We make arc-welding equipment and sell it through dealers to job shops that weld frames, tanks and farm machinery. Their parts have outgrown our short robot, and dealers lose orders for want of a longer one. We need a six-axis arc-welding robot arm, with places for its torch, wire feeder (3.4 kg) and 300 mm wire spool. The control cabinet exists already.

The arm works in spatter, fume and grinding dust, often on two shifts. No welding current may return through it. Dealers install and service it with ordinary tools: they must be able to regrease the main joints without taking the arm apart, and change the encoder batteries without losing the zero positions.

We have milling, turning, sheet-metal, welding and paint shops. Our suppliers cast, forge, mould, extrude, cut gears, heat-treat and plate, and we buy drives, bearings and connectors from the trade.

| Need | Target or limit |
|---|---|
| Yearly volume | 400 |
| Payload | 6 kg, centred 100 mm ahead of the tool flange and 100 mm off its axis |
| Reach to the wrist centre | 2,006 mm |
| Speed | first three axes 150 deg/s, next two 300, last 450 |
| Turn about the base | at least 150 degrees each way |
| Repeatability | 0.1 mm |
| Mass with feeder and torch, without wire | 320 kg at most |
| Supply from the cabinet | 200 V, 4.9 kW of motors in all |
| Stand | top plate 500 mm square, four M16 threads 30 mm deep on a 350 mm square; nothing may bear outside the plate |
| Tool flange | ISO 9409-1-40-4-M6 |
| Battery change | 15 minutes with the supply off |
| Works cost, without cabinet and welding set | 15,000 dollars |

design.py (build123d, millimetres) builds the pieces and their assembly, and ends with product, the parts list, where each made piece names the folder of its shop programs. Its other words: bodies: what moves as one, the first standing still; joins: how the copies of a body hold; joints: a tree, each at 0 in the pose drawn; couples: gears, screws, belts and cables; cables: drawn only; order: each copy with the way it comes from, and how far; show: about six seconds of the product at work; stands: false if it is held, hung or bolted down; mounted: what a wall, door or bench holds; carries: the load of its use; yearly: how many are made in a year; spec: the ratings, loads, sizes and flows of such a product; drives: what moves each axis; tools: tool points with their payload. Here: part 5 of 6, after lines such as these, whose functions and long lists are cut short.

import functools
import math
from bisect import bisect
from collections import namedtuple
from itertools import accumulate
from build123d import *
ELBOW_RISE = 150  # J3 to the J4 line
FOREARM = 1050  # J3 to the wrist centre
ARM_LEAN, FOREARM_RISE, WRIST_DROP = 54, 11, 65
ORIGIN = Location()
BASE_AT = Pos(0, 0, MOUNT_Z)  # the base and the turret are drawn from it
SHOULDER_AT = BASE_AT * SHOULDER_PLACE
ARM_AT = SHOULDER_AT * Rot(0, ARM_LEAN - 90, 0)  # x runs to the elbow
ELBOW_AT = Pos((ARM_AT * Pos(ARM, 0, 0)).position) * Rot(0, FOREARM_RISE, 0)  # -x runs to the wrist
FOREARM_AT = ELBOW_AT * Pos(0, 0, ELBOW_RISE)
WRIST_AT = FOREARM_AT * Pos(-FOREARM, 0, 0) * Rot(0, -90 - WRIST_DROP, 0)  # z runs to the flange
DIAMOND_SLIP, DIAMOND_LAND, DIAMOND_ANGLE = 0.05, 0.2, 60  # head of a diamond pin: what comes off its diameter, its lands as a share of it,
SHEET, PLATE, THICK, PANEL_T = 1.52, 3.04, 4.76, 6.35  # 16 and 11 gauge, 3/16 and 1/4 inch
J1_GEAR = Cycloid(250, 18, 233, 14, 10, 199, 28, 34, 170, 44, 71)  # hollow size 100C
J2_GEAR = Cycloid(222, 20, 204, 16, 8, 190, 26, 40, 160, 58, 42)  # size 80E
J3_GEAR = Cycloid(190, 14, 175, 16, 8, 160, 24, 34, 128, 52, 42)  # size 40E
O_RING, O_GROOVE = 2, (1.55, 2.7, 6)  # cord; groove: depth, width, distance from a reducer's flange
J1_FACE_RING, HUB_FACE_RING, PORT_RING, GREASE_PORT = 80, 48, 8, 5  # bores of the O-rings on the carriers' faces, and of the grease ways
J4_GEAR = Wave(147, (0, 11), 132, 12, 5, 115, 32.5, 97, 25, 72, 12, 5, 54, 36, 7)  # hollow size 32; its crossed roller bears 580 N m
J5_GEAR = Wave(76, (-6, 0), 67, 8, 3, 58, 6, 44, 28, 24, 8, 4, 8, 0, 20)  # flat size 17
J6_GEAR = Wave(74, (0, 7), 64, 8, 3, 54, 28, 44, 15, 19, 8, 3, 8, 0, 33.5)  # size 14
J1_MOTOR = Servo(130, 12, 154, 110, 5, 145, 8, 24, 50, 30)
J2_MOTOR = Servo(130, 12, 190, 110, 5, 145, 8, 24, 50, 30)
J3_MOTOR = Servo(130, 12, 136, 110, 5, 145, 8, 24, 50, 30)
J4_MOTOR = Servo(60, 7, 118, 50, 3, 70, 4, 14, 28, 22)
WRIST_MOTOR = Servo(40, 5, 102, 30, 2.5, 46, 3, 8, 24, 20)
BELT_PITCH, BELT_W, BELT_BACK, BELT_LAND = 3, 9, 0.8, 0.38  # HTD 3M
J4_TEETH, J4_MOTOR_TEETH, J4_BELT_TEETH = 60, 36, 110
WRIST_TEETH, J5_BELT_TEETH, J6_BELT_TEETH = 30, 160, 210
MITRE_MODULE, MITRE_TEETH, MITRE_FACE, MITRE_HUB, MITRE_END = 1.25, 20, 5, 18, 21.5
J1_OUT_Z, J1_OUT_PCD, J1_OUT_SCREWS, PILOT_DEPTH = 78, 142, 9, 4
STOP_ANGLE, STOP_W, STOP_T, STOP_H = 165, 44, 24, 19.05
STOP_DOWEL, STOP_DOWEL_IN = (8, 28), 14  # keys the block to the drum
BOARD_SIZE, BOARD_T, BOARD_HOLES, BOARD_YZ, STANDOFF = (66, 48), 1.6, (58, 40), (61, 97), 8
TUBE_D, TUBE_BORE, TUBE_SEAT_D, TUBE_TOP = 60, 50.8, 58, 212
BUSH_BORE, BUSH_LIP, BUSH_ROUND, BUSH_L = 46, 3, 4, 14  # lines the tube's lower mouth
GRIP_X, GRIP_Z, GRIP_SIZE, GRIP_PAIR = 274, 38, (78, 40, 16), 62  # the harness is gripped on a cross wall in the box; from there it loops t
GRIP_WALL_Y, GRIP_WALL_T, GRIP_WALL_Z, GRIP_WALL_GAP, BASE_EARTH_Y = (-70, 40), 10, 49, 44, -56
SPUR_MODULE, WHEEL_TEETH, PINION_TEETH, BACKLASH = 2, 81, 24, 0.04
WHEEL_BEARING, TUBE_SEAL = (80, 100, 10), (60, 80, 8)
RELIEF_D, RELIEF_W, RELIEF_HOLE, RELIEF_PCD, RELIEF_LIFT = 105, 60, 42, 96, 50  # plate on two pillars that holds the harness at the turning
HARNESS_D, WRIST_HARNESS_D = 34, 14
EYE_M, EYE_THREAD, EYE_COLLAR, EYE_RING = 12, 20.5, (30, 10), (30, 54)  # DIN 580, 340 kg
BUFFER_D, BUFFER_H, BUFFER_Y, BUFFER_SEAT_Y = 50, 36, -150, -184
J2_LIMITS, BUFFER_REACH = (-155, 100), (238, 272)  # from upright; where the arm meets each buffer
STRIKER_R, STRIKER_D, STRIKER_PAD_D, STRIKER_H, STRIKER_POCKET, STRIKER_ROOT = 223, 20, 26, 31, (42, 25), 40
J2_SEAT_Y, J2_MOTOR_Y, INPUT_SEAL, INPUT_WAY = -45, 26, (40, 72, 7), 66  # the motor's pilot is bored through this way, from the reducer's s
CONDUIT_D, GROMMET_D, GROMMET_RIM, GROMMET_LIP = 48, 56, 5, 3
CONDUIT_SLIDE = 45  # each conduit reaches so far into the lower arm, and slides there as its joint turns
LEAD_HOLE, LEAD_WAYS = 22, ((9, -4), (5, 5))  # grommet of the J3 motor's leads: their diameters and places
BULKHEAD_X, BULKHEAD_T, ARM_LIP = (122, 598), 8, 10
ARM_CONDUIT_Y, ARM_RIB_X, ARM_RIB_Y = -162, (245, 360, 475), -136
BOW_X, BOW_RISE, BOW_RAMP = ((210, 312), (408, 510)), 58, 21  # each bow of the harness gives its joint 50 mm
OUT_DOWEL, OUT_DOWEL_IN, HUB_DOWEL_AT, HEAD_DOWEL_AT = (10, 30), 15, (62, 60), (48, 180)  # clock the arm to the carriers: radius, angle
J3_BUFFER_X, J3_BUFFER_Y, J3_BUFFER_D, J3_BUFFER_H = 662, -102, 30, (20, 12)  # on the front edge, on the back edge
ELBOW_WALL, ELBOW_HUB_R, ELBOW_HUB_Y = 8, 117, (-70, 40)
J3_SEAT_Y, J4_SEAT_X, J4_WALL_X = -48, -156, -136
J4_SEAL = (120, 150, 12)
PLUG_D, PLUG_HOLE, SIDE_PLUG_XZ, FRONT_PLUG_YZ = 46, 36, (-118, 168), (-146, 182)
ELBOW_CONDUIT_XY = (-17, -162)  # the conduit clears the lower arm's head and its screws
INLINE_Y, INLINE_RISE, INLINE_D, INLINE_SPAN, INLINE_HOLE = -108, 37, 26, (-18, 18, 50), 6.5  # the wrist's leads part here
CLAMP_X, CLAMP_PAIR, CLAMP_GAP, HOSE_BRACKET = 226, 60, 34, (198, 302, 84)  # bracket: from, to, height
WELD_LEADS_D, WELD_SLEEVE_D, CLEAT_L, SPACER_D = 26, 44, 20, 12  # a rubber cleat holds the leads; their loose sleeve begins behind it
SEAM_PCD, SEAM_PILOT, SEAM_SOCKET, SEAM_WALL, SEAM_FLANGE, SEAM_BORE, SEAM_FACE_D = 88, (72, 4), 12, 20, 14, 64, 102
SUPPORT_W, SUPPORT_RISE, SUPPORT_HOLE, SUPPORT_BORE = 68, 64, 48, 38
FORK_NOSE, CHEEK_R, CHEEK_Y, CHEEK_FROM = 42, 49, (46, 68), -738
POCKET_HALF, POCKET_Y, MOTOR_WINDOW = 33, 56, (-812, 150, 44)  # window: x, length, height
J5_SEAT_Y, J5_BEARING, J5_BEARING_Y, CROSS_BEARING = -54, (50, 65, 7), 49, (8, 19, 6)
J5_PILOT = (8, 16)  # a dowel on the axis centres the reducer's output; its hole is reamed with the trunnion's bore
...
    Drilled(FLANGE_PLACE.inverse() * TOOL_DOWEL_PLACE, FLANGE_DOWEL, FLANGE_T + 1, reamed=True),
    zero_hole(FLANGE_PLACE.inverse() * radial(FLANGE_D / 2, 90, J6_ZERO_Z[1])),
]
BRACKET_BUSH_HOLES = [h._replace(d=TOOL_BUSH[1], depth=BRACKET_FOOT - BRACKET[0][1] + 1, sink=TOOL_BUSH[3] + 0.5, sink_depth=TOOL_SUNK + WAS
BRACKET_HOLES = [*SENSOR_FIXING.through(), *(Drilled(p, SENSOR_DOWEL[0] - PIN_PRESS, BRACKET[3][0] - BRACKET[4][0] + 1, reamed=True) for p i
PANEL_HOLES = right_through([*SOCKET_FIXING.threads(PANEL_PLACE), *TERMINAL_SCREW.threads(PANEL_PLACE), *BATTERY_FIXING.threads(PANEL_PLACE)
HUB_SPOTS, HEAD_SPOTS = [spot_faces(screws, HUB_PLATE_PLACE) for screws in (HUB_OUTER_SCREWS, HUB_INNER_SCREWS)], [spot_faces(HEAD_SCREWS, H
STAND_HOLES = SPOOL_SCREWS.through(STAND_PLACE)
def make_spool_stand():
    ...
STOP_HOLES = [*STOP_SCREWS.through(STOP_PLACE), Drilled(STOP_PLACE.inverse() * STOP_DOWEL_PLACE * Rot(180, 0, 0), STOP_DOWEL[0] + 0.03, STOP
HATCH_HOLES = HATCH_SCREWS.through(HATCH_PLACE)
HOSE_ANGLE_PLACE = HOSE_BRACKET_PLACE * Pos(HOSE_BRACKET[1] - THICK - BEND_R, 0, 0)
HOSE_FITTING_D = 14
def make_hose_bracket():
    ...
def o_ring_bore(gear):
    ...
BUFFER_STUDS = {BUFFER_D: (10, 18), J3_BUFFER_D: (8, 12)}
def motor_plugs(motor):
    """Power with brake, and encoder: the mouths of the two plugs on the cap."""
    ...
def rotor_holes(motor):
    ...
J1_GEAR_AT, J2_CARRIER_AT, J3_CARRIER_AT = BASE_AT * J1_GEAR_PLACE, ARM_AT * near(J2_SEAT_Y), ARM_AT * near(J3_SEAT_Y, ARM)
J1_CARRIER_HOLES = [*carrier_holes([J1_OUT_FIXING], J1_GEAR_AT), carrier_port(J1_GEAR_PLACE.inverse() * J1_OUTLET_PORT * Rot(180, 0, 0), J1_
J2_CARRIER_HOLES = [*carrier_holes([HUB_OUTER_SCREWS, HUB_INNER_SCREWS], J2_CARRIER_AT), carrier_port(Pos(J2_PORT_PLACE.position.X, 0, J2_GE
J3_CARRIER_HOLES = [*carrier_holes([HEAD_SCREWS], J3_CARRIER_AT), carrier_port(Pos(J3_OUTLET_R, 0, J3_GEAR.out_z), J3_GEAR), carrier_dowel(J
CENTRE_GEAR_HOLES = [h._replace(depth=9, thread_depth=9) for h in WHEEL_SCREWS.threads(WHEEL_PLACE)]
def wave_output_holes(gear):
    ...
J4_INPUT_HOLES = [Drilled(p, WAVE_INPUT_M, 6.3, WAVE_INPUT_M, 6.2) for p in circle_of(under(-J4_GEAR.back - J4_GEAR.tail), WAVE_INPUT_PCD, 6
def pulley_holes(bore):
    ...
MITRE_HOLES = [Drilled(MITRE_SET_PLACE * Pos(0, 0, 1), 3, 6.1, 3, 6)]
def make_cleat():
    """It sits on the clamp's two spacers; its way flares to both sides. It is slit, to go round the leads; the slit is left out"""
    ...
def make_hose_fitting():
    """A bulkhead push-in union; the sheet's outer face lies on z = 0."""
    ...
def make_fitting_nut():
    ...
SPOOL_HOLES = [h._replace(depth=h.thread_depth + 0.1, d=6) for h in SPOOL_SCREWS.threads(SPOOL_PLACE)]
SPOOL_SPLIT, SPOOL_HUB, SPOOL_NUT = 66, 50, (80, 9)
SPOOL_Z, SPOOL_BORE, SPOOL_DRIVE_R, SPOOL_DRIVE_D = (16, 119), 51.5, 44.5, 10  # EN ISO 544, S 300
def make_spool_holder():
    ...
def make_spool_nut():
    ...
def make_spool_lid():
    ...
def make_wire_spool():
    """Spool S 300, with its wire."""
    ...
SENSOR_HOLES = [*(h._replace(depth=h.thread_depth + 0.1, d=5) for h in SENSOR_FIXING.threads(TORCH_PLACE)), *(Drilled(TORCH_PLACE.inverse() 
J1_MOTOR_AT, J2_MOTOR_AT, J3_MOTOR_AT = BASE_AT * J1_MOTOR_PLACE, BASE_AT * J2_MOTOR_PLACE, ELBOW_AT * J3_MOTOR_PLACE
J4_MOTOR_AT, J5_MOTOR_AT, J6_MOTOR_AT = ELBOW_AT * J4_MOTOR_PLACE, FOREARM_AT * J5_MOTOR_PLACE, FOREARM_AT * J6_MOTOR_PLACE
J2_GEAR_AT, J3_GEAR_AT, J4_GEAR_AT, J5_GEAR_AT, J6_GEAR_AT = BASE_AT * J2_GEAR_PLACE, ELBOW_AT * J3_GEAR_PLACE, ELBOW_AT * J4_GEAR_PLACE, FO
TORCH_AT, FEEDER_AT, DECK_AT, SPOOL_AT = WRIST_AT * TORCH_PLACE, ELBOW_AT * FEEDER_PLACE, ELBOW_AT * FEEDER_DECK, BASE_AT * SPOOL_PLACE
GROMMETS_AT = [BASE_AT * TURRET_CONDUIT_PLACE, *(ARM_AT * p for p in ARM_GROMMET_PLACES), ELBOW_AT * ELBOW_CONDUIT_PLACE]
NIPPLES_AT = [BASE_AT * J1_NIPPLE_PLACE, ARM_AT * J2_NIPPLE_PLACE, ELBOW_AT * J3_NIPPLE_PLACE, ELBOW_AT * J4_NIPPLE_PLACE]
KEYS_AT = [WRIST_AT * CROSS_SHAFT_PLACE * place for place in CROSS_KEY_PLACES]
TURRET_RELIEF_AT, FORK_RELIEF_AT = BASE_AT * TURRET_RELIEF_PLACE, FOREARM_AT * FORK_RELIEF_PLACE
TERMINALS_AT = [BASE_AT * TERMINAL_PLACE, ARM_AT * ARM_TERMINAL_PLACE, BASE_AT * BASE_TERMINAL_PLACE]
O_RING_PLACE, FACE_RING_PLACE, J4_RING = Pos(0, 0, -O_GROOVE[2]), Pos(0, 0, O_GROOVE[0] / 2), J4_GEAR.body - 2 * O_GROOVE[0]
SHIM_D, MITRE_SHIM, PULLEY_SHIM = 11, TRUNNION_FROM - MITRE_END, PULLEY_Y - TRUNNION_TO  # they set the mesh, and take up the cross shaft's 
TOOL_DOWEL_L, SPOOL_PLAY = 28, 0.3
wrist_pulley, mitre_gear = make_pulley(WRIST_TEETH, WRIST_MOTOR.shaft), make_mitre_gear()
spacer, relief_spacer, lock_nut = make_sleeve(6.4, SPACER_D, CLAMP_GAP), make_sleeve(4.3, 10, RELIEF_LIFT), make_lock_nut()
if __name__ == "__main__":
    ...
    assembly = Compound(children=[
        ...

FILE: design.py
        DECK_AT * Pos(CLAMP_X, 0) * make_cleat(),  # Cable cleat-1
        *[ELBOW_AT * place * spacer for place in SPACER_PLACES],  # Clamp spacer
        *[ELBOW_AT * place * under(-THICK) * lock_nut for place in SPACER_PLACES],  # Clamp nut
        ELBOW_AT * HOSE_ANGLE_PLACE * make_hose_bracket(),  # Hose bracket-1
        ELBOW_AT * HOSE_FITTING_PLACE * make_hose_fitting(),  # Hose fitting-1
        ELBOW_AT * HOSE_FITTING_PLACE * Pos(0, 0, -THICK - 4) * make_fitting_nut(),  # Fitting nut-1
        BASE_AT * STAND_PLACE * make_spool_stand(),  # Spool stand-1
        SPOOL_AT * make_spool_holder(),  # Spool holder-1
        SPOOL_AT * make_wire_spool(),  # Wire spool-1
        SPOOL_AT * Pos(0, 0, SPOOL_Z[1] + SPOOL_PLAY) * make_spool_nut(),  # Spool nut-1
        SPOOL_AT * make_spool_lid(),  # Spool lid-1
        *HATCH_SCREWS.fitted(),  # Hatch screw
        *ANCHOR_BOLTS.fitted(),  # Anchor bolt
        *GRIP_SCREWS.fitted(),  # Grip screw
        *BOX_SCREW.fitted(),  # Box screw
        *STOP_SCREWS.fitted(),  # Stop screw
        *PANEL_SCREWS.fitted(),  # Panel screw
        *SOCKET_FIXING.fitted(),  # Socket screw
        *BOARD_SCREWS.fitted(),  # Board screw

        *BATTERY_FIXING.fitted(),  # Battery screw
        *EARTH_SCREW.fitted(),  # Earth screw
        *TERMINAL_SCREW.fitted(),  # Terminal screw
        *BASE_TERMINAL_SCREW.fitted(),  # Base terminal screw
        *J1_OUT_FIXING.fitted(),  # J1 carrier screw
        *J1_CASE_SCREWS.fitted(),  # J1 case screw
        *WHEEL_SCREWS.fitted(),  # Centre wheel screw
        *J1_MOTOR_SCREWS.fitted(),  # J1 motor screw
        *TURRET_SCREWS.fitted(),  # Turret screw
        *TURRET_RELIEF_SCREWS.fitted(),  # Turret relief screw
        *TURRET_COVER_FIXING.fitted(),  # Turret cover screw
        *BOSS_SCREW.fitted(),  # Side box screw
        *LID_FIXING.fitted(),  # Lid screw
        *STAND_FIXING.fitted(),  # Stand screw
        *SPOOL_SCREWS.fitted(),  # Spool holder screw
        *J2_CASE_SCREWS.fitted(),  # J2 case screw
        *J2_MOTOR_SCREWS.fitted(),  # J2 motor screw
        *J2_INPUT_SCREW.fitted(),  # J2 input screw
        *HUB_OUTER_SCREWS.fitted(),  # Hub screw M8
        *HUB_INNER_SCREWS.fitted(),  # Hub screw M10
        *HEAD_SCREWS.fitted(),  # Head screw
        *ARM_COVER_SCREWS.fitted(),  # Arm cover screw
        *ARM_CLAMP_SCREWS.fitted(),  # Arm saddle screw
        *ARM_TERMINAL_SCREW.fitted(),  # Arm terminal screw
        *J3_CASE_SCREWS.fitted(),  # J3 case screw
        *J3_MOTOR_SCREWS.fitted(),  # J3 motor screw
        *J3_INPUT_SCREW.fitted(),  # J3 input screw
        *J4_CASE_SCREWS.fitted(),  # J4 case screw
        *J4_PULLEY_SCREWS.fitted(),  # J4 pulley screw
        *J4_MOTOR_SCREWS.fitted(),  # J4 motor screw
        *J4_BRACKET_SCREWS.fitted(),  # J4 bracket screw
        *ELBOW_COVER_FIXING.fitted(),  # Elbow cover screw
        *REAR_COVER_FIXING.fitted(),  # Rear cover screw
        *FEEDER_PLATE_FIXING.fitted(),  # Feeder plate screw
        *FEEDER_FIXING.fitted(),  # Feeder screw
        *HOSE_CLAMP_SCREWS.fitted(),  # Hose clamp screw
        *SPINDLE_SCREWS.fitted(),  # Spindle screw
        *ROOT_SCREWS.fitted(),  # Root screw
        *SEAM_SCREWS.fitted(),  # Seam screw
        *NOSE_PLUGS.fitted(),  # Nose plug
        *SUPPORT_SCREWS.fitted(),  # Support screw
        *J5_CASE_SCREWS.fitted(),  # J5 case screw
        *J5_MOTOR_SCREWS.fitted(),  # J5 motor screw
        *J6_MOTOR_SCREWS.fitted(),  # J6 motor screw
        *J5_PLATE_SCREWS.fitted(),  # J5 plate screw
        *J6_PLATE_SCREWS.fitted(),  # J6 plate screw
        *LEFT_COVER_SCREWS.fitted(),  # Left cover screw
        *RIGHT_COVER_SCREWS.fitted(),  # Right cover screw
        *J5_OUT_SCREWS.fitted(),  # J5 output screw
        *TRUNNION_SCREWS.fitted(),  # Trunnion screw
        *J6_CASE_SCREWS.fitted(),  # J6 case screw
        *FLANGE_SCREWS.fitted(),  # Flange screw
        *TOOL_SCREWS.fitted(),  # Tool screw
        *SENSOR_FIXING.fitted(),  # Sensor screw
        *PINION_SET_SCREW.fitted(),  # Pinion set screw
        *J4_MOTOR_SET_SCREW.fitted(),  # J4 motor set screw
        *J5_INPUT_SET_SCREW.fitted(),  # J5 input set screw
        *J5_MOTOR_SET_SCREW.fitted(),  # J5 motor set screw
        *CROSS_SET_SCREW.fitted(),  # Cross shaft set screw
        *J6_MOTOR_SET_SCREW.fitted(),  # J6 motor set screw
        *J6_MITRE_SET_SCREW.fitted(),  # J6 mitre set screw
        *CROSS_MITRE_SET_SCREW.fitted(),  # Cross mitre set screw
        *J1_PLUG.fitted(),  # J1 grease plug
        *J1_WAY_PLUG.fitted(),  # Gear case grease plug
        *J2_PLUG.fitted(),  # J2 grease plug
        *J3_PLUG.fitted(),  # J3 grease plug
        *J4_PLUG.fitted(),  # J4 grease plug
        *WRIST_PLUG.fitted(),  # Wrist grease plug
    ])


# ================================================================ product
CREAM, BLUE, BLACK, AMBER = "#ece6d6 paint", "#3f6ea5 paint", "#1c1c1e paint", "#c98a1b plastic"
A356, ALUMINIUM, MILD_STEEL, ALLOY_STEEL = "aluminium A356", "aluminium 6061-T6", "mild steel S235", "alloy steel 42CrMo4"
MADE = {
    "Base": ("cast iron", BLUE),
    "Gear case": ("ductile iron", CREAM),
    "Turret": ("ductile iron", CREAM),
    **dict.fromkeys(("Lower arm", "Elbow", "Forearm tube", "Fork", "Fork cover", "Wrist body"), (A356, CREAM)),
    **dict.fromkeys(("Centre wheel", "J1 pinion"), (ALLOY_STEEL, "steel")),
    **dict.fromkeys(("Cable tube", "J4 spindle", "Trunnion", "Cross shaft", "Tool flange"), ("steel C45", "steel")),
    "J4 liner": ("acetal (POM)", "white plastic"),
    "Insulator": ("phenolic laminate", "black plastic"),
    "Torch bracket": (ALUMINIUM, "aluminium"),
    **dict.fromkeys(("Connector panel", "Base hatch"), (MILD_STEEL, BLUE)),
    **dict.fromkeys(("Turret cover", "Motor lid", "Elbow cover", "Rear cover", "Spool stand", "Hose bracket"), (MILD_STEEL, CREAM)),
    "Feeder plate": ("structural steel S355", CREAM),
    "Arm cover": ("aluminium 5052-H32", CREAM),
    **dict.fromkeys(("Motor plate", "J4 bracket"), (MILD_STEEL, "zinc steel")),
    "J1 stop": (MILD_STEEL, "blackened steel"),
    "Fork gasket": ("rubber NBR", "black rubber"),
    "Battery board": ("FR4", "green plastic"),
    "Relief plate": (MILD_STEEL, "zinc steel"),
    "Stop pin": (ALLOY_STEEL, "blackened steel"),
    **dict.fromkeys(("Hub plate", "Head plate"), ("wear steel 450 HB", CREAM)),
    "Cable support": ("aluminium 3003-H14", "aluminium"),
    "Feeder insulator": ("phenolic laminate", "#8a2f28 plastic"),
}


def bought(name, grams, finish="steel", material="steel", threads=()):
    return {"bought": name, "finish": finish, "material": material, "grams": grams, **({"threads": list(threads)} if threads else {})}


def servo(axis, motor, rating, kg):
    name = f"AC servo motor 200 V {rating}, with keyed shaft, 24 V brake and 17 bit absolute encoder"
    shares = {"stator": (580, BLACK, "steel"), "rotor": (240, "steel", "steel"), "brake": (150, BLACK, "steel"), "encoder": (30, "black plastic", "PBT-GF30")}
    return {f"{axis} motor {part}": bought(name, round(kg * share), finish, material, bought_threads(rotor_holes(motor)) if part == "rotor" else ()) for part, (share, finish, material) in shares.items()}


def cycloid(axis, size, grams, carrier_holes, input_holes=()):
    name = f"cycloidal reducer {size}, with angular main bearings"
    return {f"{axis} reducer {part}": bought(name, g, "blackened steel", threads=bought_threads(holes)) for part, g, holes in zip(("case", "carrier", "input"), grams, ((), carrier_holes, input_holes))}


def wave(axis, gear, size, grams, input_holes=()):
    name = f"strain wave reducer {size}, with crossed roller bearing"
    return {f"{axis} reducer {part}": bought(name, g, threads=bought_threads(holes)) for part, g, holes in zip(("housing", "output", "input"), grams, ((), wave_output_holes(gear), input_holes))}


def bearing(name, sizes, grams, kind="open"):
    return {f"{name} bearing {part} ring": bought("{} thin section ball bearing {} x {} x {}".format(kind, *sizes), grams / 2) for part in ("inner", "outer")}


def rubber(name, grams):
    return bought(name, grams, "black rubber", "rubber NBR")


lip_seal = lambda sizes: rubber("rotary shaft seal {} x {} x {}".format(*sizes), round(0.6 * sizes[1]))
diamond_pin = lambda d, length, grams: bought(f"dowel pin {d} m6 x {length}, hardened and ground, with a diamond head of {d - DIAMOND_SLIP:g}", grams)
pulley = lambda teeth, grams, holes: bought(f"timing pulley HTD 3M, {teeth} teeth, for {BELT_W} mm, with keyway", grams, "aluminium", "aluminium", bought_threads(holes))
belt = lambda teeth: bought(f"timing belt HTD {teeth * BELT_PITCH}-3M-{BELT_W}", round(teeth / 14), "black rubber", "rubber CR")
buffer = lambda d, h, grams, finish: bought(f"urethane buffer {d} x {h} with stud M{BUFFER_STUDS[d][0]}", grams, finish, "TPU", stud_thread(*BUFFER_STUDS[d]))
TORCH, FEEDER, SPOOL_CASE, UNION = "MIG robot torch 350 A with shock sensor 24 V", "four-roll wire feeder 24 V 80 W", "spool holder with braked hub, drive pin, hub nut, threaded inserts and dust case, for S 300 spools", "bulkhead push-in union 8 mm, M14 x 1"
POWER_INSERT, SIGNAL_INSERT = "size 16B, 6 poles of 40 A, 36 of 10 A and earth", "size 10B, 42 poles and earth, 10 A"
fine_thread = lambda male, z0, z1, d=HOSE_FITTING_D, pitch=1: [{"male": male, "d": d, "pitch": pitch, "from": [0, 0, z0], "to": [0, 0, z1]}]
BOUGHT = {
    **{s.name: {"bought": f"{s.kind} M{s.m}x{s.length}", "finish": s.finish} for s in Screws.sets.values()},
    **servo("J1", J1_MOTOR, "1.5 kW at 2000 rpm, 4000 rpm at most", 8),
    **servo("J2", J2_MOTOR, "2 kW at 2000 rpm, 4000 rpm at most", 10.5),
    **servo("J3", J3_MOTOR, "1 kW at 2000 rpm, 4000 rpm at most", 6.5),
    **servo("J4", J4_MOTOR, "200 W at 3000 rpm, 5000 rpm at most", 1.4),
    **servo("Wrist", WRIST_MOTOR, "100 W at 3000 rpm, 5000 rpm at most", 0.7),
    **cycloid("J1", "100C hollow, 36.75 to 1", (8000, 10700, 800), J1_CARRIER_HOLES, CENTRE_GEAR_HOLES),
    **cycloid("J2", "80E, 121 to 1", (5000, 7500, 600), J2_CARRIER_HOLES),
    **cycloid("J3", "40E, 121 to 1", (3700, 4900, 700), J3_CARRIER_HOLES),
    **wave("J4", J4_GEAR, "32 hollow, 50 to 1, sealed at its input and hollow shaft, with grease outlet", (2020, 660, 500), J4_INPUT_HOLES),
    **wave("J5", J5_GEAR, "17 flat, 80 to 1", (380, 160, 70)),
    **wave("J6", J6_GEAR, "14, 50 to 1", (320, 150, 60)),
    **bearing("Wheel", WHEEL_BEARING, 150),
    **bearing("J5", J5_BEARING, 52, "sealed C3"),
    **{f"Cross bearing {part} ring": bought("sealed ball bearing 698-2RS, {} x {} x {}".format(*CROSS_BEARING), 3.6) for part in ("inner", "outer")},
    **{f"{axis} seal": lip_seal(out_seal(gear)) for axis, gear in (("J1", J1_GEAR), ("J2", J2_GEAR), ("J3", J3_GEAR))},
    **{f"{axis} O-ring": {"bought": f"ORING {o_ring_bore(gear):g}x{O_RING}"} for axis, gear in (("J1", J1_GEAR), ("J2", J2_GEAR), ("J3", J3_GEAR))},
    **{f"{name} O-ring": {"bought": f"ORING {bore:g}x{O_RING}"} for name, bore in (("J1 carrier", J1_FACE_RING), ("J1 motor", MOTOR_RING), ("Hub", HUB_FACE_RING), ("Port", PORT_RING), ("J4", J4_RING), ("Trunnion", TRUNNION_RING))},
    **{f"{name} shim": bought(f"shim ring {CROSS_BEARING[0]} x {SHIM_D} x {t:g}", round(0.35 * t, 1)) for name, t in (("Mitre", MITRE_SHIM), ("Pulley", PULLEY_SHIM))},
    "J4 seal": lip_seal(J4_SEAL),
    "Tube seal": lip_seal(TUBE_SEAL),
    "Input seal": lip_seal(INPUT_SEAL),
    "Cross seal": rubber("rotary shaft seal {} x {} x {}".format(*CROSS_SEAL), 1),
    "Cross key": bought(f"parallel key DIN 6885 A {CROSS_KEY.w} x {CROSS_KEY.h} x {CROSS_KEY_L}", 0.3),
    "J4 pulley": bought(f"timing pulley HTD 3M, {J4_TEETH} teeth, for {BELT_W} mm, with a collar bored {J4_GEAR.shaft} H7", 66, "aluminium", "aluminium"),
    "J4 motor pulley": pulley(J4_MOTOR_TEETH, 32, pulley_holes(J4_MOTOR.shaft)),
    "Wrist pulley": pulley(WRIST_TEETH, 23, pulley_holes(WRIST_MOTOR.shaft)),
    "J4 belt": belt(J4_BELT_TEETH),
    "J5 belt": belt(J5_BELT_TEETH),
    "J6 belt": belt(J6_BELT_TEETH),
    "Mitre gear": bought(f"hardened mitre gear with keyway, module {MITRE_MODULE}, {MITRE_TEETH} teeth", 23, threads=bought_threads(MITRE_HOLES)),
    **{f"{name} dowel": {"bought": "ISO2338 {}x{}".format(*sizes)} for name, sizes in (("Stop", STOP_DOWEL), ("Turret", (DOWEL_D, DOWEL_L)), ("Wrist", J5_PILOT), ("Sensor", SENSOR_DOWEL))},
    **dict.fromkeys(("Turret diamond dowel", "Seam dowel"), diamond_pin(DOWEL_D, DOWEL_L, 7.5)),
    **dict.fromkeys(("Base dowel", "Arm dowel"), diamond_pin(*OUT_DOWEL, 15)),
    "Sensor diamond dowel": diamond_pin(*SENSOR_DOWEL, 2),
    **{f"{name} washer": {"bought": f"ISO7089 M{m}", "finish": "zinc steel"} for name, m in (("Anchor", 16), ("Tool", 6), ("Feeder", 5))},
    "Toothed washer": bought("toothed lock washer DIN 6798 A 6.4", 0.4, "zinc steel"),
    "Tool dowel": bought(f"insulating dowel {FLANGE_DOWEL} x {TOOL_DOWEL_L}", 1.5, "black plastic", "PA6-GF30"),
    **{f"{name} bush": bought(f"insulating shoulder bush M{m} of glass-epoxy laminate", 1, "#b9c08a plastic", "FR4") for name, m in (("Insulating", 6), ("Feeder", 5))},
    "Eye bolt": bought(f"eye bolt DIN 580 M{EYE_M}, 340 kg", 165, "zinc steel", threads=stud_thread(EYE_M, EYE_THREAD)),
    "Breather": bought("breather plug M12 with membrane", 6, "black plastic", "PA6", stud_thread(12, 8)),
    "Grease nipple": bought("grease nipple DIN 71412 M6", 3, "brass", threads=stud_thread(6, 5.5)),
    "Stop pad": bought(f"urethane sleeve {STRIKER_PAD_D} for a pin of {STRIKER_D}", 8, "black rubber", "TPU"),
    "J2 buffer": buffer(BUFFER_D, BUFFER_H, 120, AMBER),
    "J3 buffer": buffer(J3_BUFFER_D, J3_BUFFER_H[0], 30, AMBER),
    "J3 back buffer": buffer(J3_BUFFER_D, J3_BUFFER_H[1], 22, AMBER),
    "Conduit grommet": rubber(f"split grommet that grips a conduit of {CONDUIT_D}, for a hole of {GROMMET_D}", 15),
    "Conduit guide": rubber(f"split grommet {CONDUIT_D + 1} for a hole of {GROMMET_D}", 14),
    "Lead grommet": rubber(f"split two-way sealing grommet for a hole of {LEAD_HOLE}", 7),
    "Turret relief": rubber(f"split strain relief grommet {HARNESS_D} for a hole of {RELIEF_HOLE}", 8),
    "Fork relief": rubber(f"split strain relief grommet {WRIST_HARNESS_D} for a hole of {RELIEF_HOLE}", 24),
    "Support grommet": rubber(f"split grommet {SUPPORT_BORE} for a hole of {SUPPORT_HOLE}", 10),
    "Cable cleat": rubber(f"split cable cleat {WELD_LEADS_D}", 45),
    "Relief spacer": bought(f"spacer sleeve 4.3 x 10 x {RELIEF_LIFT}", 9, "aluminium", "aluminium"),
    "Side plug": rubber(f"blanking grommet {PLUG_HOLE} for sheet", 7),
    "Front plug": rubber(f"blanking grommet {PLUG_HOLE} for a wall of {ELBOW_WALL}", 9),
    "Harness saddle": bought(f"saddle clip {CLAMP_BORE}", 4, "black plastic", "PA6"),
    "Harness grip": bought(f"slit strain relief flange {HARNESS_D}", 31, "black plastic", "PP"),
    "Tube bush": bought(f"rounded cable bush {BUSH_BORE} for a tube of {TUBE_BORE} bore", 9, "black plastic", "PA6"),
    "Power socket": bought(f"rectangular bulkhead socket, {POWER_INSERT}", 210, "#b9bcbd paint", "aluminium"),
    "Signal socket": bought(f"rectangular bulkhead socket, {SIGNAL_INSERT}", 150, "#b9bcbd paint", "aluminium"),

    "Power plug": bought(f"rectangular plug with hood, {POWER_INSERT}", 300, "#c9cbc8 paint", "aluminium"),
    "Signal plug": bought(f"rectangular plug with hood, {SIGNAL_INSERT}", 230, "#c9cbc8 paint", "aluminium"),
    **{f"Wrist lead {part}": bought("keyed in-line connector M23 on a push-in foot, 24 poles and earth, 8 A", 25, "black plastic", "PA6-GF30") for part in ("socket", "plug")},
    "Standoff": bought(f"hexagon standoff M3 x {STANDOFF}, male and female", 2, "brass", "brass", stud_thread(3, 4) + bought_threads([Drilled(Pos(0, 0, STANDOFF), 3, 6, 3, 6)])),
    "Earth terminal": bought("crimp ring terminal M6, 2.5 to 6 mm2, angled", 4, "chrome", "copper"),
    "Battery pack": bought("encoder battery pack 3.6 V 7.2 Ah, three lithium AA cells in a panel-mount holder with leads", 80, "black plastic", "ABS"),
    "Shock sensor": bought(TORCH, 520, "#55504a paint", "aluminium", bought_threads(SENSOR_HOLES)),
    "Torch boot": bought(TORCH, 45, "black rubber", "rubber"),
    "Torch body": bought(TORCH, 560, "brass", "brass"),
    "Torch neck": bought(TORCH, 300, "#1f3550 paint", "copper"),
    "Gas nozzle": bought(TORCH, 100, "chrome", "copper"),
    "Wire feeder": bought(FEEDER, 3400, BLACK, "aluminium"),
    "Feeder guard": bought(FEEDER, 40, "#e8e4e0 plastic", "PC"),
    "Clamp spacer": bought(f"spacer sleeve 6.4 x {SPACER_D} x {CLAMP_GAP}", 7, "aluminium", "aluminium"),
    "Clamp nut": {"bought": "ISO7040 M6", "finish": "zinc steel"},
    "Hose fitting": bought(UNION, 30, "chrome", "brass", fine_thread(True, 0, -16)),
    "Fitting nut": bought(UNION, 5, "chrome", "brass", fine_thread(False, 4, 0)),
    "Spool holder": bought(SPOOL_CASE, 900, "#a9abb0 plastic", "ABS", bought_threads(SPOOL_HOLES) + fine_thread(True, SPOOL_Z[1] + SPOOL_NUT[1] + 2, SPOOL_Z[1] - 4, SPOOL_HUB, 2)),
    "Spool nut": bought(SPOOL_CASE, 30, "black plastic", "ABS", fine_thread(False, 0, SPOOL_NUT[1], SPOOL_HUB, 2)),
    "Spool lid": bought(SPOOL_CASE, 600, "#a9abb0 plastic", "ABS"),
    "Wire spool": {**bought("spool S 300 of welding wire 1.2 mm", 15700, "copper"), "prop": True},
}


def names(*items):
    """Copies: all screws of a set, a numbered copy, or a piece's only one."""
    return [copy for i in items for copy in (i.copies() if isinstance(i, Screws) else [i if i[0] == "@" or i.split("-")[-1].isdigit() else f"{i}-1"])]


several = lambda name, count: [f"{name}-{k + 1}" for k in range(count)]
housing = lambda axis, k=1: [f"{axis} motor {part}-{k}" for part in ("stator", "brake", "encoder")]
BODIES = {
    "base": names("Base"),
    "turret": names("Turret", "Gear case", "J1 reducer case", "J1 seal", "J1 O-ring", "Wheel bearing outer ring", "Tube seal", "Turret dowel", "Turret diamond dowel", *housing("J1"), "Turret cover", "Motor lid", *several("Eye bolt", 3), "Stop pin", "Stop pad", "J1 motor O-ring", "Port O-ring-2", *several("Relief spacer", 2), "Relief plate-1", "Turret relief", *several("J2 buffer", 2), "Grease nipple-1", "Conduit grommet-1", "J2 reducer case", "J2 seal", "J2 O-ring", "Input seal-1", *housing("J2"), "Spool stand", "Spool holder", "Wire spool", "Spool nut", "Spool lid", J1_CASE_SCREWS, J1_MOTOR_SCREWS, TURRET_SCREWS, TURRET_COVER_FIXING, LID_FIXING, STAND_FIXING, SPOOL_SCREWS, J2_CASE_SCREWS, J2_MOTOR_SCREWS, TURRET_RELIEF_SCREWS, BOSS_SCREW, J1_WAY_PLUG, J2_PLUG),
    "J1 input": names("J1 reducer input", "Centre wheel", "Wheel bearing inner ring", WHEEL_SCREWS),
    "J1 rotor": names("J1 motor rotor", "J1 pinion", PINION_SET_SCREW),
    "J2 rotor": names("J2 motor rotor", "J2 reducer input", J2_INPUT_SCREW),
    "lower arm": names("Lower arm", "J2 reducer carrier", "J3 reducer carrier", "Hub plate", "Head plate", *several("Arm dowel", 2), "Arm cover", "J3 buffer", "J3 back buffer", "Grease nipple-2", *several("Conduit guide", 2), *several("Hub O-ring", 2), "Port O-ring-1", "Port O-ring-4", "Earth terminal-2", "Toothed washer-2", "Harness saddle", J3_PLUG, HUB_OUTER_SCREWS, HUB_INNER_SCREWS, HEAD_SCREWS, ARM_COVER_SCREWS, ARM_CLAMP_SCREWS, ARM_TERMINAL_SCREW),
    "elbow": names("Elbow", "J3 reducer case", "J3 seal", "J3 O-ring", "Input seal-2", *housing("J3"), "Lead grommet", "Conduit grommet-2", "Grease nipple-3", "Grease nipple-4", "Elbow cover", "Rear cover", "Side plug", "Front plug", "J4 reducer housing", *several("J4 O-ring", 2), "J4 belt", "J4 bracket", *housing("J4"), "J4 seal", "Wrist lead socket", "Wrist lead plug", "Feeder plate", "Feeder insulator", "Wire feeder", "Feeder guard", *several("Feeder bush", 4), *several("Feeder washer", 4), "Cable cleat", *several("Clamp spacer", 2), *several("Clamp nut", 2), "Hose bracket", "Hose fitting", "Fitting nut", J3_CASE_SCREWS, J3_MOTOR_SCREWS, J4_CASE_SCREWS, J4_MOTOR_SCREWS, J4_BRACKET_SCREWS, ELBOW_COVER_FIXING, REAR_COVER_FIXING, FEEDER_PLATE_FIXING, FEEDER_FIXING, HOSE_CLAMP_SCREWS, J4_PLUG),
    "J3 rotor": names("J3 motor rotor", "J3 reducer input", J3_INPUT_SCREW),
    "J4 input": names("J4 reducer input", "J4 pulley", J4_PULLEY_SCREWS),
    "J4 rotor": names("J4 motor rotor", "J4 motor pulley", J4_MOTOR_SET_SCREW),
    "forearm": names("Forearm tube", "J4 reducer output", "J4 spindle", "J4 liner", "Fork", "Cable support", "Support grommet", "Seam dowel", "Fork relief", *several("Fork gasket", 2), *several("Fork cover", 2), *several("Motor plate", 2), *housing("Wrist", 1), *housing("Wrist", 2), "J5 belt", "J6 belt", "J5 reducer housing", "J5 bearing outer ring", SPINDLE_SCREWS, ROOT_SCREWS, SEAM_SCREWS, NOSE_PLUGS, SUPPORT_SCREWS, J5_CASE_SCREWS, J5_MOTOR_SCREWS, J6_MOTOR_SCREWS, J5_PLATE_SCREWS, J6_PLATE_SCREWS, LEFT_COVER_SCREWS, RIGHT_COVER_SCREWS),
    "J5 input": names("J5 reducer input", "Wrist pulley-1", J5_INPUT_SET_SCREW),
    "J5 rotor": names("Wrist motor rotor-1", "Wrist pulley-2", J5_MOTOR_SET_SCREW),
    "J6 rotor": names("Wrist motor rotor-2", "Wrist pulley-4", J6_MOTOR_SET_SCREW),
    "wrist": names("Wrist body", "Wrist dowel", "J5 reducer output", "Trunnion", "Trunnion O-ring", "Cross seal", "J5 bearing inner ring", *several("Cross bearing outer ring", 2), "J6 reducer housing", J5_OUT_SCREWS, TRUNNION_SCREWS, J6_CASE_SCREWS, WRIST_PLUG),
    "cross shaft": names("Cross shaft", *several("Cross bearing inner ring", 2), *several("Cross key", 2), "Mitre shim", "Pulley shim", "Mitre gear-2", "Wrist pulley-3", CROSS_SET_SCREW, CROSS_MITRE_SET_SCREW),
    "J6 input": names("J6 reducer input", "Mitre gear-1", J6_MITRE_SET_SCREW),
    "flange": names("Tool flange", "J6 reducer output", "Tool dowel", "Insulator", "Torch bracket", *several("Insulating bush", 4), *several("Tool washer", 4), "Sensor dowel", "Sensor diamond dowel", "Shock sensor", "Torch boot", "Torch body", "Torch neck", "Gas nozzle", FLANGE_SCREWS, TOOL_SCREWS, SENSOR_FIXING),
}
PRESSED = [
    *((part, "Base") for part in ("Cable tube", "Stop dowel", "Base dowel")),
    ("Tube bush", "Cable tube"),
    *((f"{axis} seal", f"{axis} reducer case") for axis in ("J1", "J2", "J3")),
    *((part, "Gear case") for part in ("Tube seal", "Turret dowel", "Turret diamond dowel")),
    ("Wheel bearing inner ring", "Centre wheel"),
    *((part, "Turret") for part in ("Input seal-1", "Stop pin")),
    ("Stop pad", "Stop pin"),
    *((part, "Lower arm") for part in several("Arm dowel", 2)),
    *((part, "Elbow") for part in ("Input seal-2", "J4 seal")),
    ("J4 liner", "J4 spindle"),
    ("J5 bearing outer ring", "Fork"),
    ("Seam dowel", "Forearm tube"),
    ("Wrist dowel", "Wrist body"),
    *((part, "Trunnion") for part in ("Cross seal", *several("Cross bearing outer ring", 2))),
    *((part, "Cross shaft") for part in several("Cross bearing inner ring", 2)),
    ("Tool dowel", "Tool flange"),
    *((part, "Torch bracket") for part in ("Sensor dowel", "Sensor diamond dowel")),
    ("Feeder guard", "Wire feeder"),
]
SNAPPED = [
    *zip(several("Conduit grommet", 2), ("Turret", "Elbow")),
    *((guide, "Lower arm") for guide in several("Conduit guide", 2)),
    ("Turret relief", "Relief plate"),
    ("Fork relief", "Forearm tube"),
    *((part, "Elbow") for part in ("Lead grommet", "Front plug", "Wrist lead socket")),
    ("Support grommet", "Cable support"),
    ("Side plug", "Elbow cover"),
    *((f"{kind} plug", f"{kind} socket") for kind in ("Power", "Signal")),  # a lever locks each hood
    ("Spool lid", "Spool holder"),
]


def hinge(name, on, moves, place, limits=None, pose=0):
    return {"name": name, "type": "hinge", "on": on, "moves": moves, "at": point_of(place), "axis": way_of(place), **({"range": [limit - pose for limit in limits]} if limits else {})}


# J3 counts from square to the lower arm. Just past each limit the elbow meets a buffer, before the fork or the side box meets metal.
J3_LIMITS = (-80, 105)
JOINTS = [
    hinge("J1", "base", "turret", J1_GEAR_AT * Rot(180, 0, 0), (-170, 170)),
    hinge("J2", "turret", "lower arm", SHOULDER_AT * far(J2_SEAT_Y), J2_LIMITS, ARM_LEAN),
    hinge("J3", "lower arm", "elbow", ELBOW_AT * far(J3_SEAT_Y), J3_LIMITS, FOREARM_RISE - ARM_LEAN),
    hinge("J4", "elbow", "forearm", J4_GEAR_AT, (-180, 180)),
    hinge("J5", "forearm", "wrist", FOREARM_AT * far(0, -FOREARM), (-140, 140), -WRIST_DROP),
    hinge("J6", "wrist", "flange", J6_GEAR_AT, (-360, 360)),
    hinge("J1 input", "turret", "J1 input", BASE_AT * WHEEL_PLACE),
    hinge("J1 rotor", "turret", "J1 rotor", BASE_AT * PINION_PLACE),
    hinge("J2 rotor", "turret", "J2 rotor", SHOULDER_AT * far(J2_MOTOR_Y)),
    hinge("J3 rotor", "elbow", "J3 rotor", ELBOW_AT * far(ELBOW_HUB_Y[1])),
    hinge("J4 input", "elbow", "J4 input", J4_GEAR_AT),
    hinge("J4 rotor", "elbow", "J4 rotor", J4_MOTOR_AT),
    hinge("J5 input", "forearm", "J5 input", J5_GEAR_AT),
    hinge("J5 rotor", "forearm", "J5 rotor", J5_MOTOR_AT * Rot(180, 0, 0)),
    hinge("J6 input", "wrist", "J6 input", J6_GEAR_AT),
    hinge("cross shaft", "wrist", "cross shaft", WRIST_AT * far(TRUNNION_Y)),
    hinge("J6 rotor", "forearm", "J6 rotor", J6_MOTOR_AT),
]
reduced = lambda follows, axis, ratio, output: {"follows": follows, "drive": axis, "ratio": ratio, "between": names(f"{axis} reducer input", f"{axis} reducer {output}"), "unit": True}
belted = lambda axis, drive, *wheels: {"follows": f"{axis} rotor", "drive": drive, "between": names(*wheels), "belt": f"{axis} belt-1"}
COUPLES = [
    reduced("J1 input", "J1", -36.75, "carrier"),
    {"follows": "J1 rotor", "drive": "J1 input", "ratio": -WHEEL_TEETH / PINION_TEETH, "between": names("J1 pinion", "Centre wheel")},
    reduced("J2 rotor", "J2", 121, "carrier"),
    reduced("J3 rotor", "J3", -121, "carrier"),
    reduced("J4 input", "J4", -50, "output"),
    belted("J4", "J4 input", "J4 motor pulley", "J4 pulley"),
    reduced("J5 input", "J5", -80, "output"),
    belted("J5", "J5 input", "Wrist pulley-2", "Wrist pulley-1"),
    reduced("J6 input", "J6", -50, "output"),
    {"follows": "cross shaft", "drive": "J6 input", "ratio": -1, "between": ["Mitre gear-2", "Mitre gear-1"]},
    belted("J6", "cross shaft", "Wrist pulley-4", "Wrist pulley-3"),  # the J6 rotor also turns once for each turn of J5, which the controller allows for
]


def drive(axis, motor, k, rated, peak, speed):
    return {"joint": axis, "by": [f"{motor} motor stator-{k}", f"{motor} motor rotor-{k}"], "rated": rated, "peak": peak, "speed": speed, "brake": True}


DRIVES = [
    drive("J1", "J1", 1, 700, 2000, 165),
    drive("J2", "J2", 1, 784, 1960, 165),
    drive("J3", "J3", 1, 400, 1000, 175),
    drive("J4", "J4", 1, 37, 98, 350),
    drive("J5", "Wrist", 1, 18, 43, 340),
    {**drive("J6", "Wrist", 2, 7, 23, 520), "with": "J5"},
]


# ================================================================ order of assembly
# Screws, set screws and studs are set with medium threadlocker; grease plugs, nipples, the cable tube and the input screws' heads with sealant.
def put(place, travel, *items):
    """The pieces come down the place's z; with a negative travel they come the other way."""
    return {"put": names(*items), "from": [math.copysign(1, travel) * v + 0.0 for v in way_of(place)], "travel": abs(travel)}


def led_in(moves, *items):
    """The pieces come in by several straight moves; these are listed from their place outward."""
    return {"put": names(*items), "path": [[round(v, 3) + 0.0 for v in move] for move in moves]}


def through_motor_window(copy, place):
    """A seam screw is passed in at the fork's side, and carried down the hollow on the key."""
    x, y, z = place.position
    moves = [(MOTOR_WINDOW[0] - x, 0, 0), (0, 0, -z), (0, math.copysign(CHEEK_Y[1], y), 0)]
    return led_in([(FOREARM_AT * Pos(move)).position - FOREARM_AT.position for move in moves], copy)


def first(*items):
    return {"put": names(*items)}


def wound(item):
    return {"put": names(item), "in_place": "wound"}  # a belt is slipped over its pulleys before the motor is slid tight


def steps(*items):
    return [step for i in items for step in (i.steps() if isinstance(i, Screws) else i if isinstance(i, list) else [i])]


def group(name, place, travel, *items):
    return [{"group": name, "steps": steps(*items)}, put(place, travel, f"@{name}")]


motor = lambda axis, k=1: [*housing(axis, k), f"{axis} motor rotor-{k}"]
rings = lambda name, k=1: [f"{name} bearing inner ring-{k}", f"{name} bearing outer ring-{k}"]
wave_unit = lambda axis: [f"{axis} reducer {part}" for part in ("housing", "output", "input")]
sealed = lambda axis, place: [put(place, 30, f"{axis} seal"), put(place, -30, f"{axis} O-ring")]
nipple_step = lambda k: put(NIPPLES_AT[k - 1], 8, f"Grease nipple-{k}")
grommet_step = lambda k: put(GROMMETS_AT[k - 1], 14, ("Conduit grommet-1", "Conduit guide-1", "Conduit guide-2", "Conduit grommet-2")[k - 1])
earthed = lambda k, travel, screw: steps(put(TERMINALS_AT[k - 1], travel, f"Earth terminal-{k}"), put(TERMINALS_AT[k - 1], travel, f"Toothed washer-{k}"), screw)
ACROSS = far(0)


def coaxial_drive(axis, k, gear_at, motor_at, screws):
    case_screws, input_screw, motor_screws = screws
    return steps(
        group(f"{axis} reducer", gear_at, 130, first(f"{axis} reducer case", f"{axis} reducer carrier"), sealed(axis, gear_at)),
        case_screws,
        put(motor_at, -70, f"Input seal-{k}"),
        group(f"{axis} motor", motor_at, -180, first(*motor(axis)), put(motor_at, 50, f"{axis} reducer input"), input_screw),
        motor_screws,
    )


def wrist_drive(axis, k, motor_at, motor_screws, set_screw, plate_screws):
    return steps(group(f"{axis} motor", motor_at, 130, first(*motor("Wrist", k)), put(motor_at, 30, f"Motor plate-{k}"), motor_screws, put(motor_at, 30, f"Wrist pulley-{2 * k}"), set_screw), plate_screws, wound(f"{axis} belt"))


SWING_UNIT = steps(
    first("J1 reducer case", "J1 reducer carrier", "J1 reducer input"),
    sealed("J1", J1_GEAR_AT),
    group("centre wheel", BASE_AT, 20, first("Centre wheel"), put(BASE_AT, 20, *rings("Wheel"))),
    WHEEL_SCREWS,
    put(BASE_AT, 80, "Gear case"),
    J1_CASE_SCREWS,
    put(BASE_AT, 30, "Tube seal", "Turret dowel", "Turret diamond dowel"),
    J1_WAY_PLUG,
    put(BASE_AT, 10, "J1 motor O-ring", "Port O-ring-2", *several("Relief spacer", 2)),
    put(BASE_AT, 20, "Relief plate"),
    TURRET_RELIEF_SCREWS,
    put(BASE_AT, 10, "Turret relief"),
    group("J1 motor", BASE_AT, 60, first(*motor("J1")), put(J1_MOTOR_AT, 50, "J1 pinion"), PINION_SET_SCREW),
    J1_MOTOR_SCREWS,
    put(BASE_AT, 170, "Turret"),
    TURRET_SCREWS,
    nipple_step(1),
    put(STRIKER_PLACE, 70, "Stop pin"),
    put(STRIKER_PLACE, 35, "Stop pad"),
)

CONNECTOR_PANEL = steps(
    first("Connector panel"),
    put(PANEL_PLACE, 20, "Power socket", "Signal socket"),
    SOCKET_FIXING,
    put(PANEL_BACK, 10, *several("Standoff", 4)),
    put(PANEL_BACK, 20, "Battery board"),
    BOARD_SCREWS,
)
ELBOW_UNIT = steps(
    first("Elbow"),
    coaxial_drive("J3", 2, J3_GEAR_AT, J3_MOTOR_AT, (J3_CASE_SCREWS, J3_INPUT_SCREW, J3_MOTOR_SCREWS)),
    group("J4 reducer", J4_GEAR_AT, 110, first(*wave_unit("J4")), put(J4_GEAR_AT, -40, *several("J4 O-ring", 2)), put(J4_GEAR_AT, -20, "J4 pulley"), J4_PULLEY_SCREWS),
    J4_CASE_SCREWS,
    group("J4 spindle", J4_GEAR_AT, 120, first("J4 spindle"), put(J4_GEAR_AT, 120, "J4 liner")),
    SPINDLE_SCREWS,
    put(J4_GEAR_AT, 20, "J4 seal"),
    led_in([Vector(way_of(ELBOW_AT * INLINE_PLACE)) * -22, (0, -170, 0)], "Wrist lead socket", "Wrist lead plug"),
    group("J4 motor", ACROSS, -170, first(*motor("J4")), put(J4_MOTOR_AT, 60, "J4 bracket"), J4_MOTOR_SCREWS, put(J4_MOTOR_AT, 30, "J4 motor pulley"), J4_MOTOR_SET_SCREW),
    J4_BRACKET_SCREWS,
    wound("J4 belt"),
    nipple_step(3),
    nipple_step(4),
    J4_PLUG,
    grommet_step(4),
    put(ELBOW_AT * J3_LEAD_PLACE, 14, "Lead grommet"),
    put(ELBOW_AT * FRONT_PLUG_PLACE, 14, "Front plug"),
)
TRUNNION_UNIT = steps(
    first("Trunnion"),
    put(ACROSS, -15, "Cross seal"),
    put(ACROSS, -10, "Trunnion O-ring", *rings("Cross", 1)),
    put(ACROSS, 60, "Cross shaft"),
    put(ACROSS, 30, *rings("Cross", 2)),
    put(ACROSS, -20, "Mitre shim"),
    put(ACROSS, 30, "Pulley shim"),
    put(KEYS_AT[0], 6, *several("Cross key", 2)),
    put(ACROSS, -20, "Mitre gear-2"),
    CROSS_MITRE_SET_SCREW,
    put(ACROSS, 30, "Wrist pulley-3"),
    CROSS_SET_SCREW,
)
WRIST_DRIVES = steps(
    group("wrist body", J4_GEAR_AT, 150, first("Wrist body"), put(ACROSS, -30, "Wrist dowel")),
    group("J5 reducer", ACROSS, -50, first(*wave_unit("J5")), put(ACROSS, -30, "Wrist pulley-1"), J5_INPUT_SET_SCREW),
    J5_CASE_SCREWS,
    J5_OUT_SCREWS,
    group("trunnion", ACROSS, 70, TRUNNION_UNIT),
    TRUNNION_SCREWS,
    group("J6 reducer", WRIST_AT, 80, first(*wave_unit("J6")), put(WRIST_AT, -20, "Mitre gear-1"), J6_MITRE_SET_SCREW),
    J6_CASE_SCREWS,
    WRIST_PLUG,
    put(WRIST_AT, 10, "Tool flange"),
    FLANGE_SCREWS,
    wrist_drive("J5", 1, J5_MOTOR_AT, J5_MOTOR_SCREWS, J5_MOTOR_SET_SCREW, J5_PLATE_SCREWS),
    wrist_drive("J6", 2, J6_MOTOR_AT, J6_MOTOR_SCREWS, J6_MOTOR_SET_SCREW, J6_PLATE_SCREWS),
)
COVERS = steps(
    *(steps(put(place, 20, f"Fork gasket-{k}"), put(place, 20, f"Fork cover-{k}"), screws) for k, place, screws in zip((1, 2), GASKET_PLACES, (LEFT_COVER_SCREWS, RIGHT_COVER_SCREWS))),
    *(steps(put(place, 20, cover), screws) for cover, place, screws in (("Base hatch", near(0), HATCH_SCREWS), ("Turret cover", near(0), TURRET_COVER_FIXING), ("Motor lid", LID_PLACE, LID_FIXING), ("Arm cover", near(0), ARM_COVER_SCREWS), ("Elbow cover", near(0), ELBOW_COVER_FIXING), ("Rear cover", ELBOW_AT * REAR_COVER_PLACE, REAR_COVER_FIXING))),
    put(near(0), 10, "Side plug"),
)
WELDING_GEAR = steps(
    put(FEEDER_AT, 20, "Feeder plate"),
    FEEDER_PLATE_FIXING,
    put(FEEDER_AT, 10, "Feeder insulator"),
    put(FEEDER_AT, 20, "Wire feeder", "Feeder guard"),
    put(FEEDER_AT, 10, *several("Feeder bush", 4)),
    put(FEEDER_AT, 5, *several("Feeder washer", 4)),
    FEEDER_FIXING,
    put(FEEDER_AT, 10, "Cable cleat"),
    put(FEEDER_AT, 40, *several("Clamp spacer", 2)),
    put(FEEDER_AT, 10, "Hose bracket"),
    HOSE_CLAMP_SCREWS,
    put(FEEDER_AT, -12, *several("Clamp nut", 2)),
    put(ELBOW_AT * HOSE_FITTING_PLACE, 20, "Hose fitting"),
    put(ELBOW_AT * HOSE_FITTING_PLACE, -16, "Fitting nut"),
    put(WRIST_AT, 12, "Tool dowel"),
    put(WRIST_AT, 25, "Insulator"),
    group("torch bracket", WRIST_AT, 12, first("Torch bracket"), put(WRIST_AT * SENSOR_DOWEL_PLACES[0], 12, "Sensor dowel", "Sensor diamond dowel")),
    put(WRIST_AT, 30, *several("Insulating bush", 4)),
    put(WRIST_AT, 12, *several("Tool washer", 4)),
    TOOL_SCREWS,
    put(WRIST_AT * Rot(0, 90, 0), 30, "Shock sensor", "Torch boot", "Torch body", "Torch neck", "Gas nozzle"),
    SENSOR_FIXING,
    put(FOREARM_AT, 10, "Cable support"),
    SUPPORT_SCREWS,
    put(FOREARM_AT * SUPPORT_EYE, 12, "Support grommet"),
    group("spool stand", ACROSS, 20, first("Spool stand"), put(ACROSS, 10, "Spool holder"), SPOOL_SCREWS),
    STAND_FIXING,
    put(ACROSS, 120, "Wire spool"),
    put(ACROSS, 15, "Spool nut"),
    put(ACROSS, 70, "Spool lid"),
)
FOOT_UNIT = steps(
    first("Base"),
    put(BASE_AT, 170, "Cable tube"),
    put(BASE_AT, -20, "Tube bush"),
    put(BASE_AT, 170, "J1 carrier O-ring", "Port O-ring-3", "Base dowel"),
    group("swing unit", BASE_AT, 160, SWING_UNIT),
    J1_OUT_FIXING,
    J1_PLUG,
    put(BREATHER_PLACE, 12, "Breather"),
    BOX_SCREW,
)
ORDER = steps(
    group("foot", BASE_AT, 20, FOOT_UNIT),
    *(led_in([(0, 0, 50), (*tuple(place.position)[:2], 0)], f"Anchor {part}-{k + 1}") for part in ("washer", "bolt") for k, place in enumerate(ANCHOR_PLACES)),
    put(STOP_DOWEL_PLACE, 20, "Stop dowel"),
    put(radial(0, STOP_ANGLE, 0), 20, "J1 stop"),
    STOP_SCREWS,
    coaxial_drive("J2", 1, J2_GEAR_AT, J2_MOTOR_AT, (J2_CASE_SCREWS, J2_INPUT_SCREW, J2_MOTOR_SCREWS)),
    J2_PLUG,
    *(put(place, 20, f"J2 buffer-{k + 1}") for k, place in enumerate(BUFFER_PLACES)),
    *(put(place, 25, f"Eye bolt-{k + 1}") for k, place in enumerate(EYE_PLACES)),
    BOSS_SCREW,
    grommet_step(1),
    group("lower arm", ACROSS, -50, first("Lower arm"), put(ACROSS, 40, *several("Hub O-ring", 2), "Port O-ring-1", "Port O-ring-4", *several("Arm dowel", 2))),
    put(ACROSS, -30, "Hub plate"),
    HUB_OUTER_SCREWS,
    HUB_INNER_SCREWS,
    nipple_step(2),
    *(put(ARM_AT * place, 15, name) for place, name in zip(J3_BUFFER_PLACES, ("J3 buffer", "J3 back buffer"))),
    group("elbow", ACROSS, 150, ELBOW_UNIT),
    put(ACROSS, -30, "Head plate"),
    HEAD_SCREWS,
    J3_PLUG,
    put(J4_GEAR_AT, 20, "Forearm tube"),
    ROOT_SCREWS,
    put(J4_GEAR_AT, 20, "Seam dowel", "Fork relief"),
    group("fork", J4_GEAR_AT, 30, first("Fork"), put(ACROSS, 25, *rings("J5"))),
    *map(through_motor_window, SEAM_SCREWS.copies(), SEAM_SCREWS.places),
    NOSE_PLUGS,
    WRIST_DRIVES,
    grommet_step(2),
    grommet_step(3),
    put(ACROSS, -80, "Harness saddle"),
    ARM_CLAMP_SCREWS,
    earthed(2, 80, ARM_TERMINAL_SCREW),
    led_in([(10, 0, 0), (0, 0, 12), (110, 0, 0)], "Harness grip"),
    GRIP_SCREWS,
    earthed(3, 110, BASE_TERMINAL_SCREW),
    group("connector panel", PANEL_PLACE, 40, CONNECTOR_PANEL),
    PANEL_SCREWS,
    put(PANEL_PLACE, 30, "Battery pack"),
    BATTERY_FIXING,
    EARTH_SCREW,
    earthed(1, 10, TERMINAL_SCREW),
    put(PANEL_PLACE, 20, "Power plug", "Signal plug"),
    COVERS,
    WELDING_GEAR,
)


# ================================================================ cables
def run(body, link, corners, radius=0):
    """Points and headings along straight lengths that are joined by bends."""
    points = [(link * Pos(*c)).position for c in corners]
    ways = [(b - a).normalized() for a, b in zip(points, points[1:])]
    stations = [(body, points[0], ways[0])]
    for corner, a, b in zip(points[1:], ways, ways[1:]):
        tangent = radius * math.tan(math.radians(a.get_angle(b) / 2))
        stations += [(body, corner - a * tangent, a), (body, corner + b * tangent, b)]
    stations.append((body, points[-1], ways[-1]))
    return stations[:1] + [after for before, after in zip(stations, stations[1:]) if (after[1] - before[1]).length > 2.5]


def at(body, link, point=(0, 0, 0), way=(0, 0, 1)):
    return [(body, (link * Pos(*point)).position, Plane(link * facing((0, 0, 0), way)).z_dir)]


def into(body, plug):
    return at(body, plug, way=(0, 0, -1))


def strand(stations, u, v):
    """One lead of a bundle, u and v off its middle."""
    last, up, out = stations[0][2], Vector(0, 0, 1), []
    offset = last.cross(up) * u + up * v
    for body, point, way in stations:
        if last.cross(way).length > 1e-6:
            offset = offset.rotate(Axis((0, 0, 0), last.cross(way)), last.get_angle(way))
        out.append((body, point + offset, way))
        last = way
    return out


def cable(d, finish, stations):
    return {"d": d, "finish": finish, "through": [[body, [round(v, 2) for v in point], [round(v, 4) for v in way]] for body, point, way in stations]}


BUNDLE_R, BUNDLE_Z, SADDLE_Y = 42, 26, ARM_RIB_Y - CLAMP_BORE / 2
# From the sockets the harness makes one loose turn round the box, so that the panel comes 150 mm away with all leads on it.
LOOP_R, LOOP_X, LOOP_Y = 40, (238, GRIP_X + GRIP_SIZE[2] + 40), (-38, 80)
SERVICE_LOOP = run("base", BASE_AT, [(296, LOOP_Y[0], 86), (LOOP_X[0], LOOP_Y[0], 86), (LOOP_X[0], LOOP_Y[1], 72), (LOOP_X[1], LOOP_Y[1], 46), (LOOP_X[1], 0, GRIP_Z), (GRIP_X, 0, GRIP_Z)], LOOP_R)
UP_THE_TUBE = SERVICE_LOOP + run("base", BASE_AT, [(GRIP_X - GRIP_WALL_T, 0, GRIP_Z), (0, 0, BUNDLE_Z), (0, 0, J1_OUT_Z + 10)], BUNDLE_R)[1:]
TUBE_MOUTH_AT = point_of(TURRET_RELIEF_PLACE * Pos(0, 0, PLATE + GROMMET_LIP))
OVER_RELIEF = (0, 0, TUBE_MOUTH_AT[2] + 48)
UNDER_GROMMET = point_of(TURRET_CONDUIT_PLACE * Pos(0, 0, -70))
TO_CONDUIT = run("turret", BASE_AT, [TUBE_MOUTH_AT, OVER_RELIEF, UNDER_GROMMET, point_of(TURRET_CONDUIT_PLACE * Pos(0, 0, -12))], BUNDLE_R - 4)
SHOULDER_LOOP = at("turret", GROMMETS_AT[0], (0, 0, GROMMET_LIP)) + at("turret", BASE_AT, (-166, ARM_CONDUIT_Y - 24, 480)) + at("lower arm", GROMMETS_AT[1], (0, 0, GROMMET_LIP), (0, 0, -1))
bow = lambda x0, x1, y0, y1: [(x0, y0, 0), (x0 + BOW_RAMP, (y0 + y1) / 2, BOW_RISE), (x1 - BOW_RAMP, (y0 + y1) / 2, BOW_RISE), (x1, y1, 0)]
CONDUIT_IN = BULKHEAD_T + CONDUIT_SLIDE
TO_SADDLE = run("lower arm", ARM_AT, [(BULKHEAD_X[0] + CONDUIT_IN, ARM_CONDUIT_Y, 0), *bow(*BOW_X[0], ARM_CONDUIT_Y, SADDLE_Y), (ARM_RIB_X[1] + 7, SADDLE_Y, 0)], BUNDLE_R)
FROM_SADDLE = run("lower arm", ARM_AT, [(ARM_RIB_X[1] + 7, SADDLE_Y, 0), *bow(*BOW_X[1], SADDLE_Y, ARM_CONDUIT_Y), (BULKHEAD_X[1] - CONDUIT_IN, ARM_CONDUIT_Y, 0)], BUNDLE_R)[1:]
ELBOW_LOOP = at("lower arm", GROMMETS_AT[2], (0, 0, GROMMET_LIP)) + at("lower arm", ARM_AT, (715, ARM_CONDUIT_Y, 6), (1, 0, 0.4)) + at("elbow", GROMMETS_AT[3], (0, 0, GROMMET_LIP), (0, 0, -1))
TO_ELBOW = UP_THE_TUBE + TO_CONDUIT + SHOULDER_LOOP + TO_SADDLE + FROM_SADDLE + ELBOW_LOOP
IN_ELBOW = point_of(ELBOW_CONDUIT_PLACE * Pos(0, 0, -10))
TO_J1 = UP_THE_TUBE + at("turret", BASE_AT, TUBE_MOUTH_AT)
TO_J2 = UP_THE_TUBE + run("turret", BASE_AT, [TUBE_MOUTH_AT, OVER_RELIEF, (-150, 16, 290), (-176, 28, 345)], BUNDLE_R)
TO_J3 = TO_ELBOW + run("elbow", ELBOW_AT, [IN_ELBOW, (IN_ELBOW[0] - 4, IN_ELBOW[1], 160), (52, -100, 186), (52, -40, 186)], 38)
INLINE_ENDS = [point_of(INLINE_AXIS * Pos(0, 0, z)) for z in INLINE_SPAN[::2]]
TO_INLINE = TO_ELBOW + run("elbow", ELBOW_AT, [IN_ELBOW, point_of(INLINE_AXIS * Pos(0, 0, ELBOW_CONDUIT_XY[1] - INLINE_Y)), INLINE_ENDS[0]], 24)
THROUGH_J4 = run("elbow", ELBOW_AT, [INLINE_ENDS[1], point_of(INLINE_AXIS * Pos(0, 0, -INLINE_Y)), (J4_INPUT_X + 60, 0, ELBOW_RISE), (J4_INPUT_X + 30, 0, ELBOW_RISE)], 26)
TO_WRIST = THROUGH_J4 + at("forearm", FORK_RELIEF_AT, (0, 0, -FORK_RELIEF_WALL - GROMMET_LIP)) + at("forearm", FORK_RELIEF_AT, (0, 0, SEAM_SOCKET + SEAM_FLANGE))


def onto(body, motor_at, motor, side, corners, radius):
    """A lead's last bends. The corners lie (toward the shaft's end, out) from its plug."""
    plug = motor_plugs(motor)[side].position
    return run(body, motor_at * Pos(plug), [(out, 0, forward) for forward, out in corners] + [(0, 0, 0)], radius)


def j1_length(side):
    """It swings away from the motor, so that it runs straight into its plug."""
    start, plug = strand(TO_J1, *LEADS["J1"][side][1:])[-1][1], J1_MOTOR_AT * motor_plugs(J1_MOTOR)[side]
    return run("turret", ORIGIN, [start, start + Vector(0, 0, 14), (plug * Pos(0, 0, 120)).position, plug.position], 29)[1:]


def j3_length(side):
    through = ELBOW_AT * J3_LEAD_PLACE * Pos(0, LEAD_WAYS[side][1], 0)
    plug = motor_plugs(J3_MOTOR)[side].position
    below = J3_MOTOR_PLACE * Pos(plug + Vector(32, 0, 0))
    return at("elbow", through, (0, 0, -14), (0, 0, 1)) + at("elbow", through, (0, 0, 6)) + at("elbow", ELBOW_AT, (82, 112, 72 + below.position.Z / 2), (0.3, 0.9, -0.35)) + run("elbow", ELBOW_AT * Pos(below.position), [(0, 0, 30), (0, 0, 0), (-32, 0, 0)], 28)
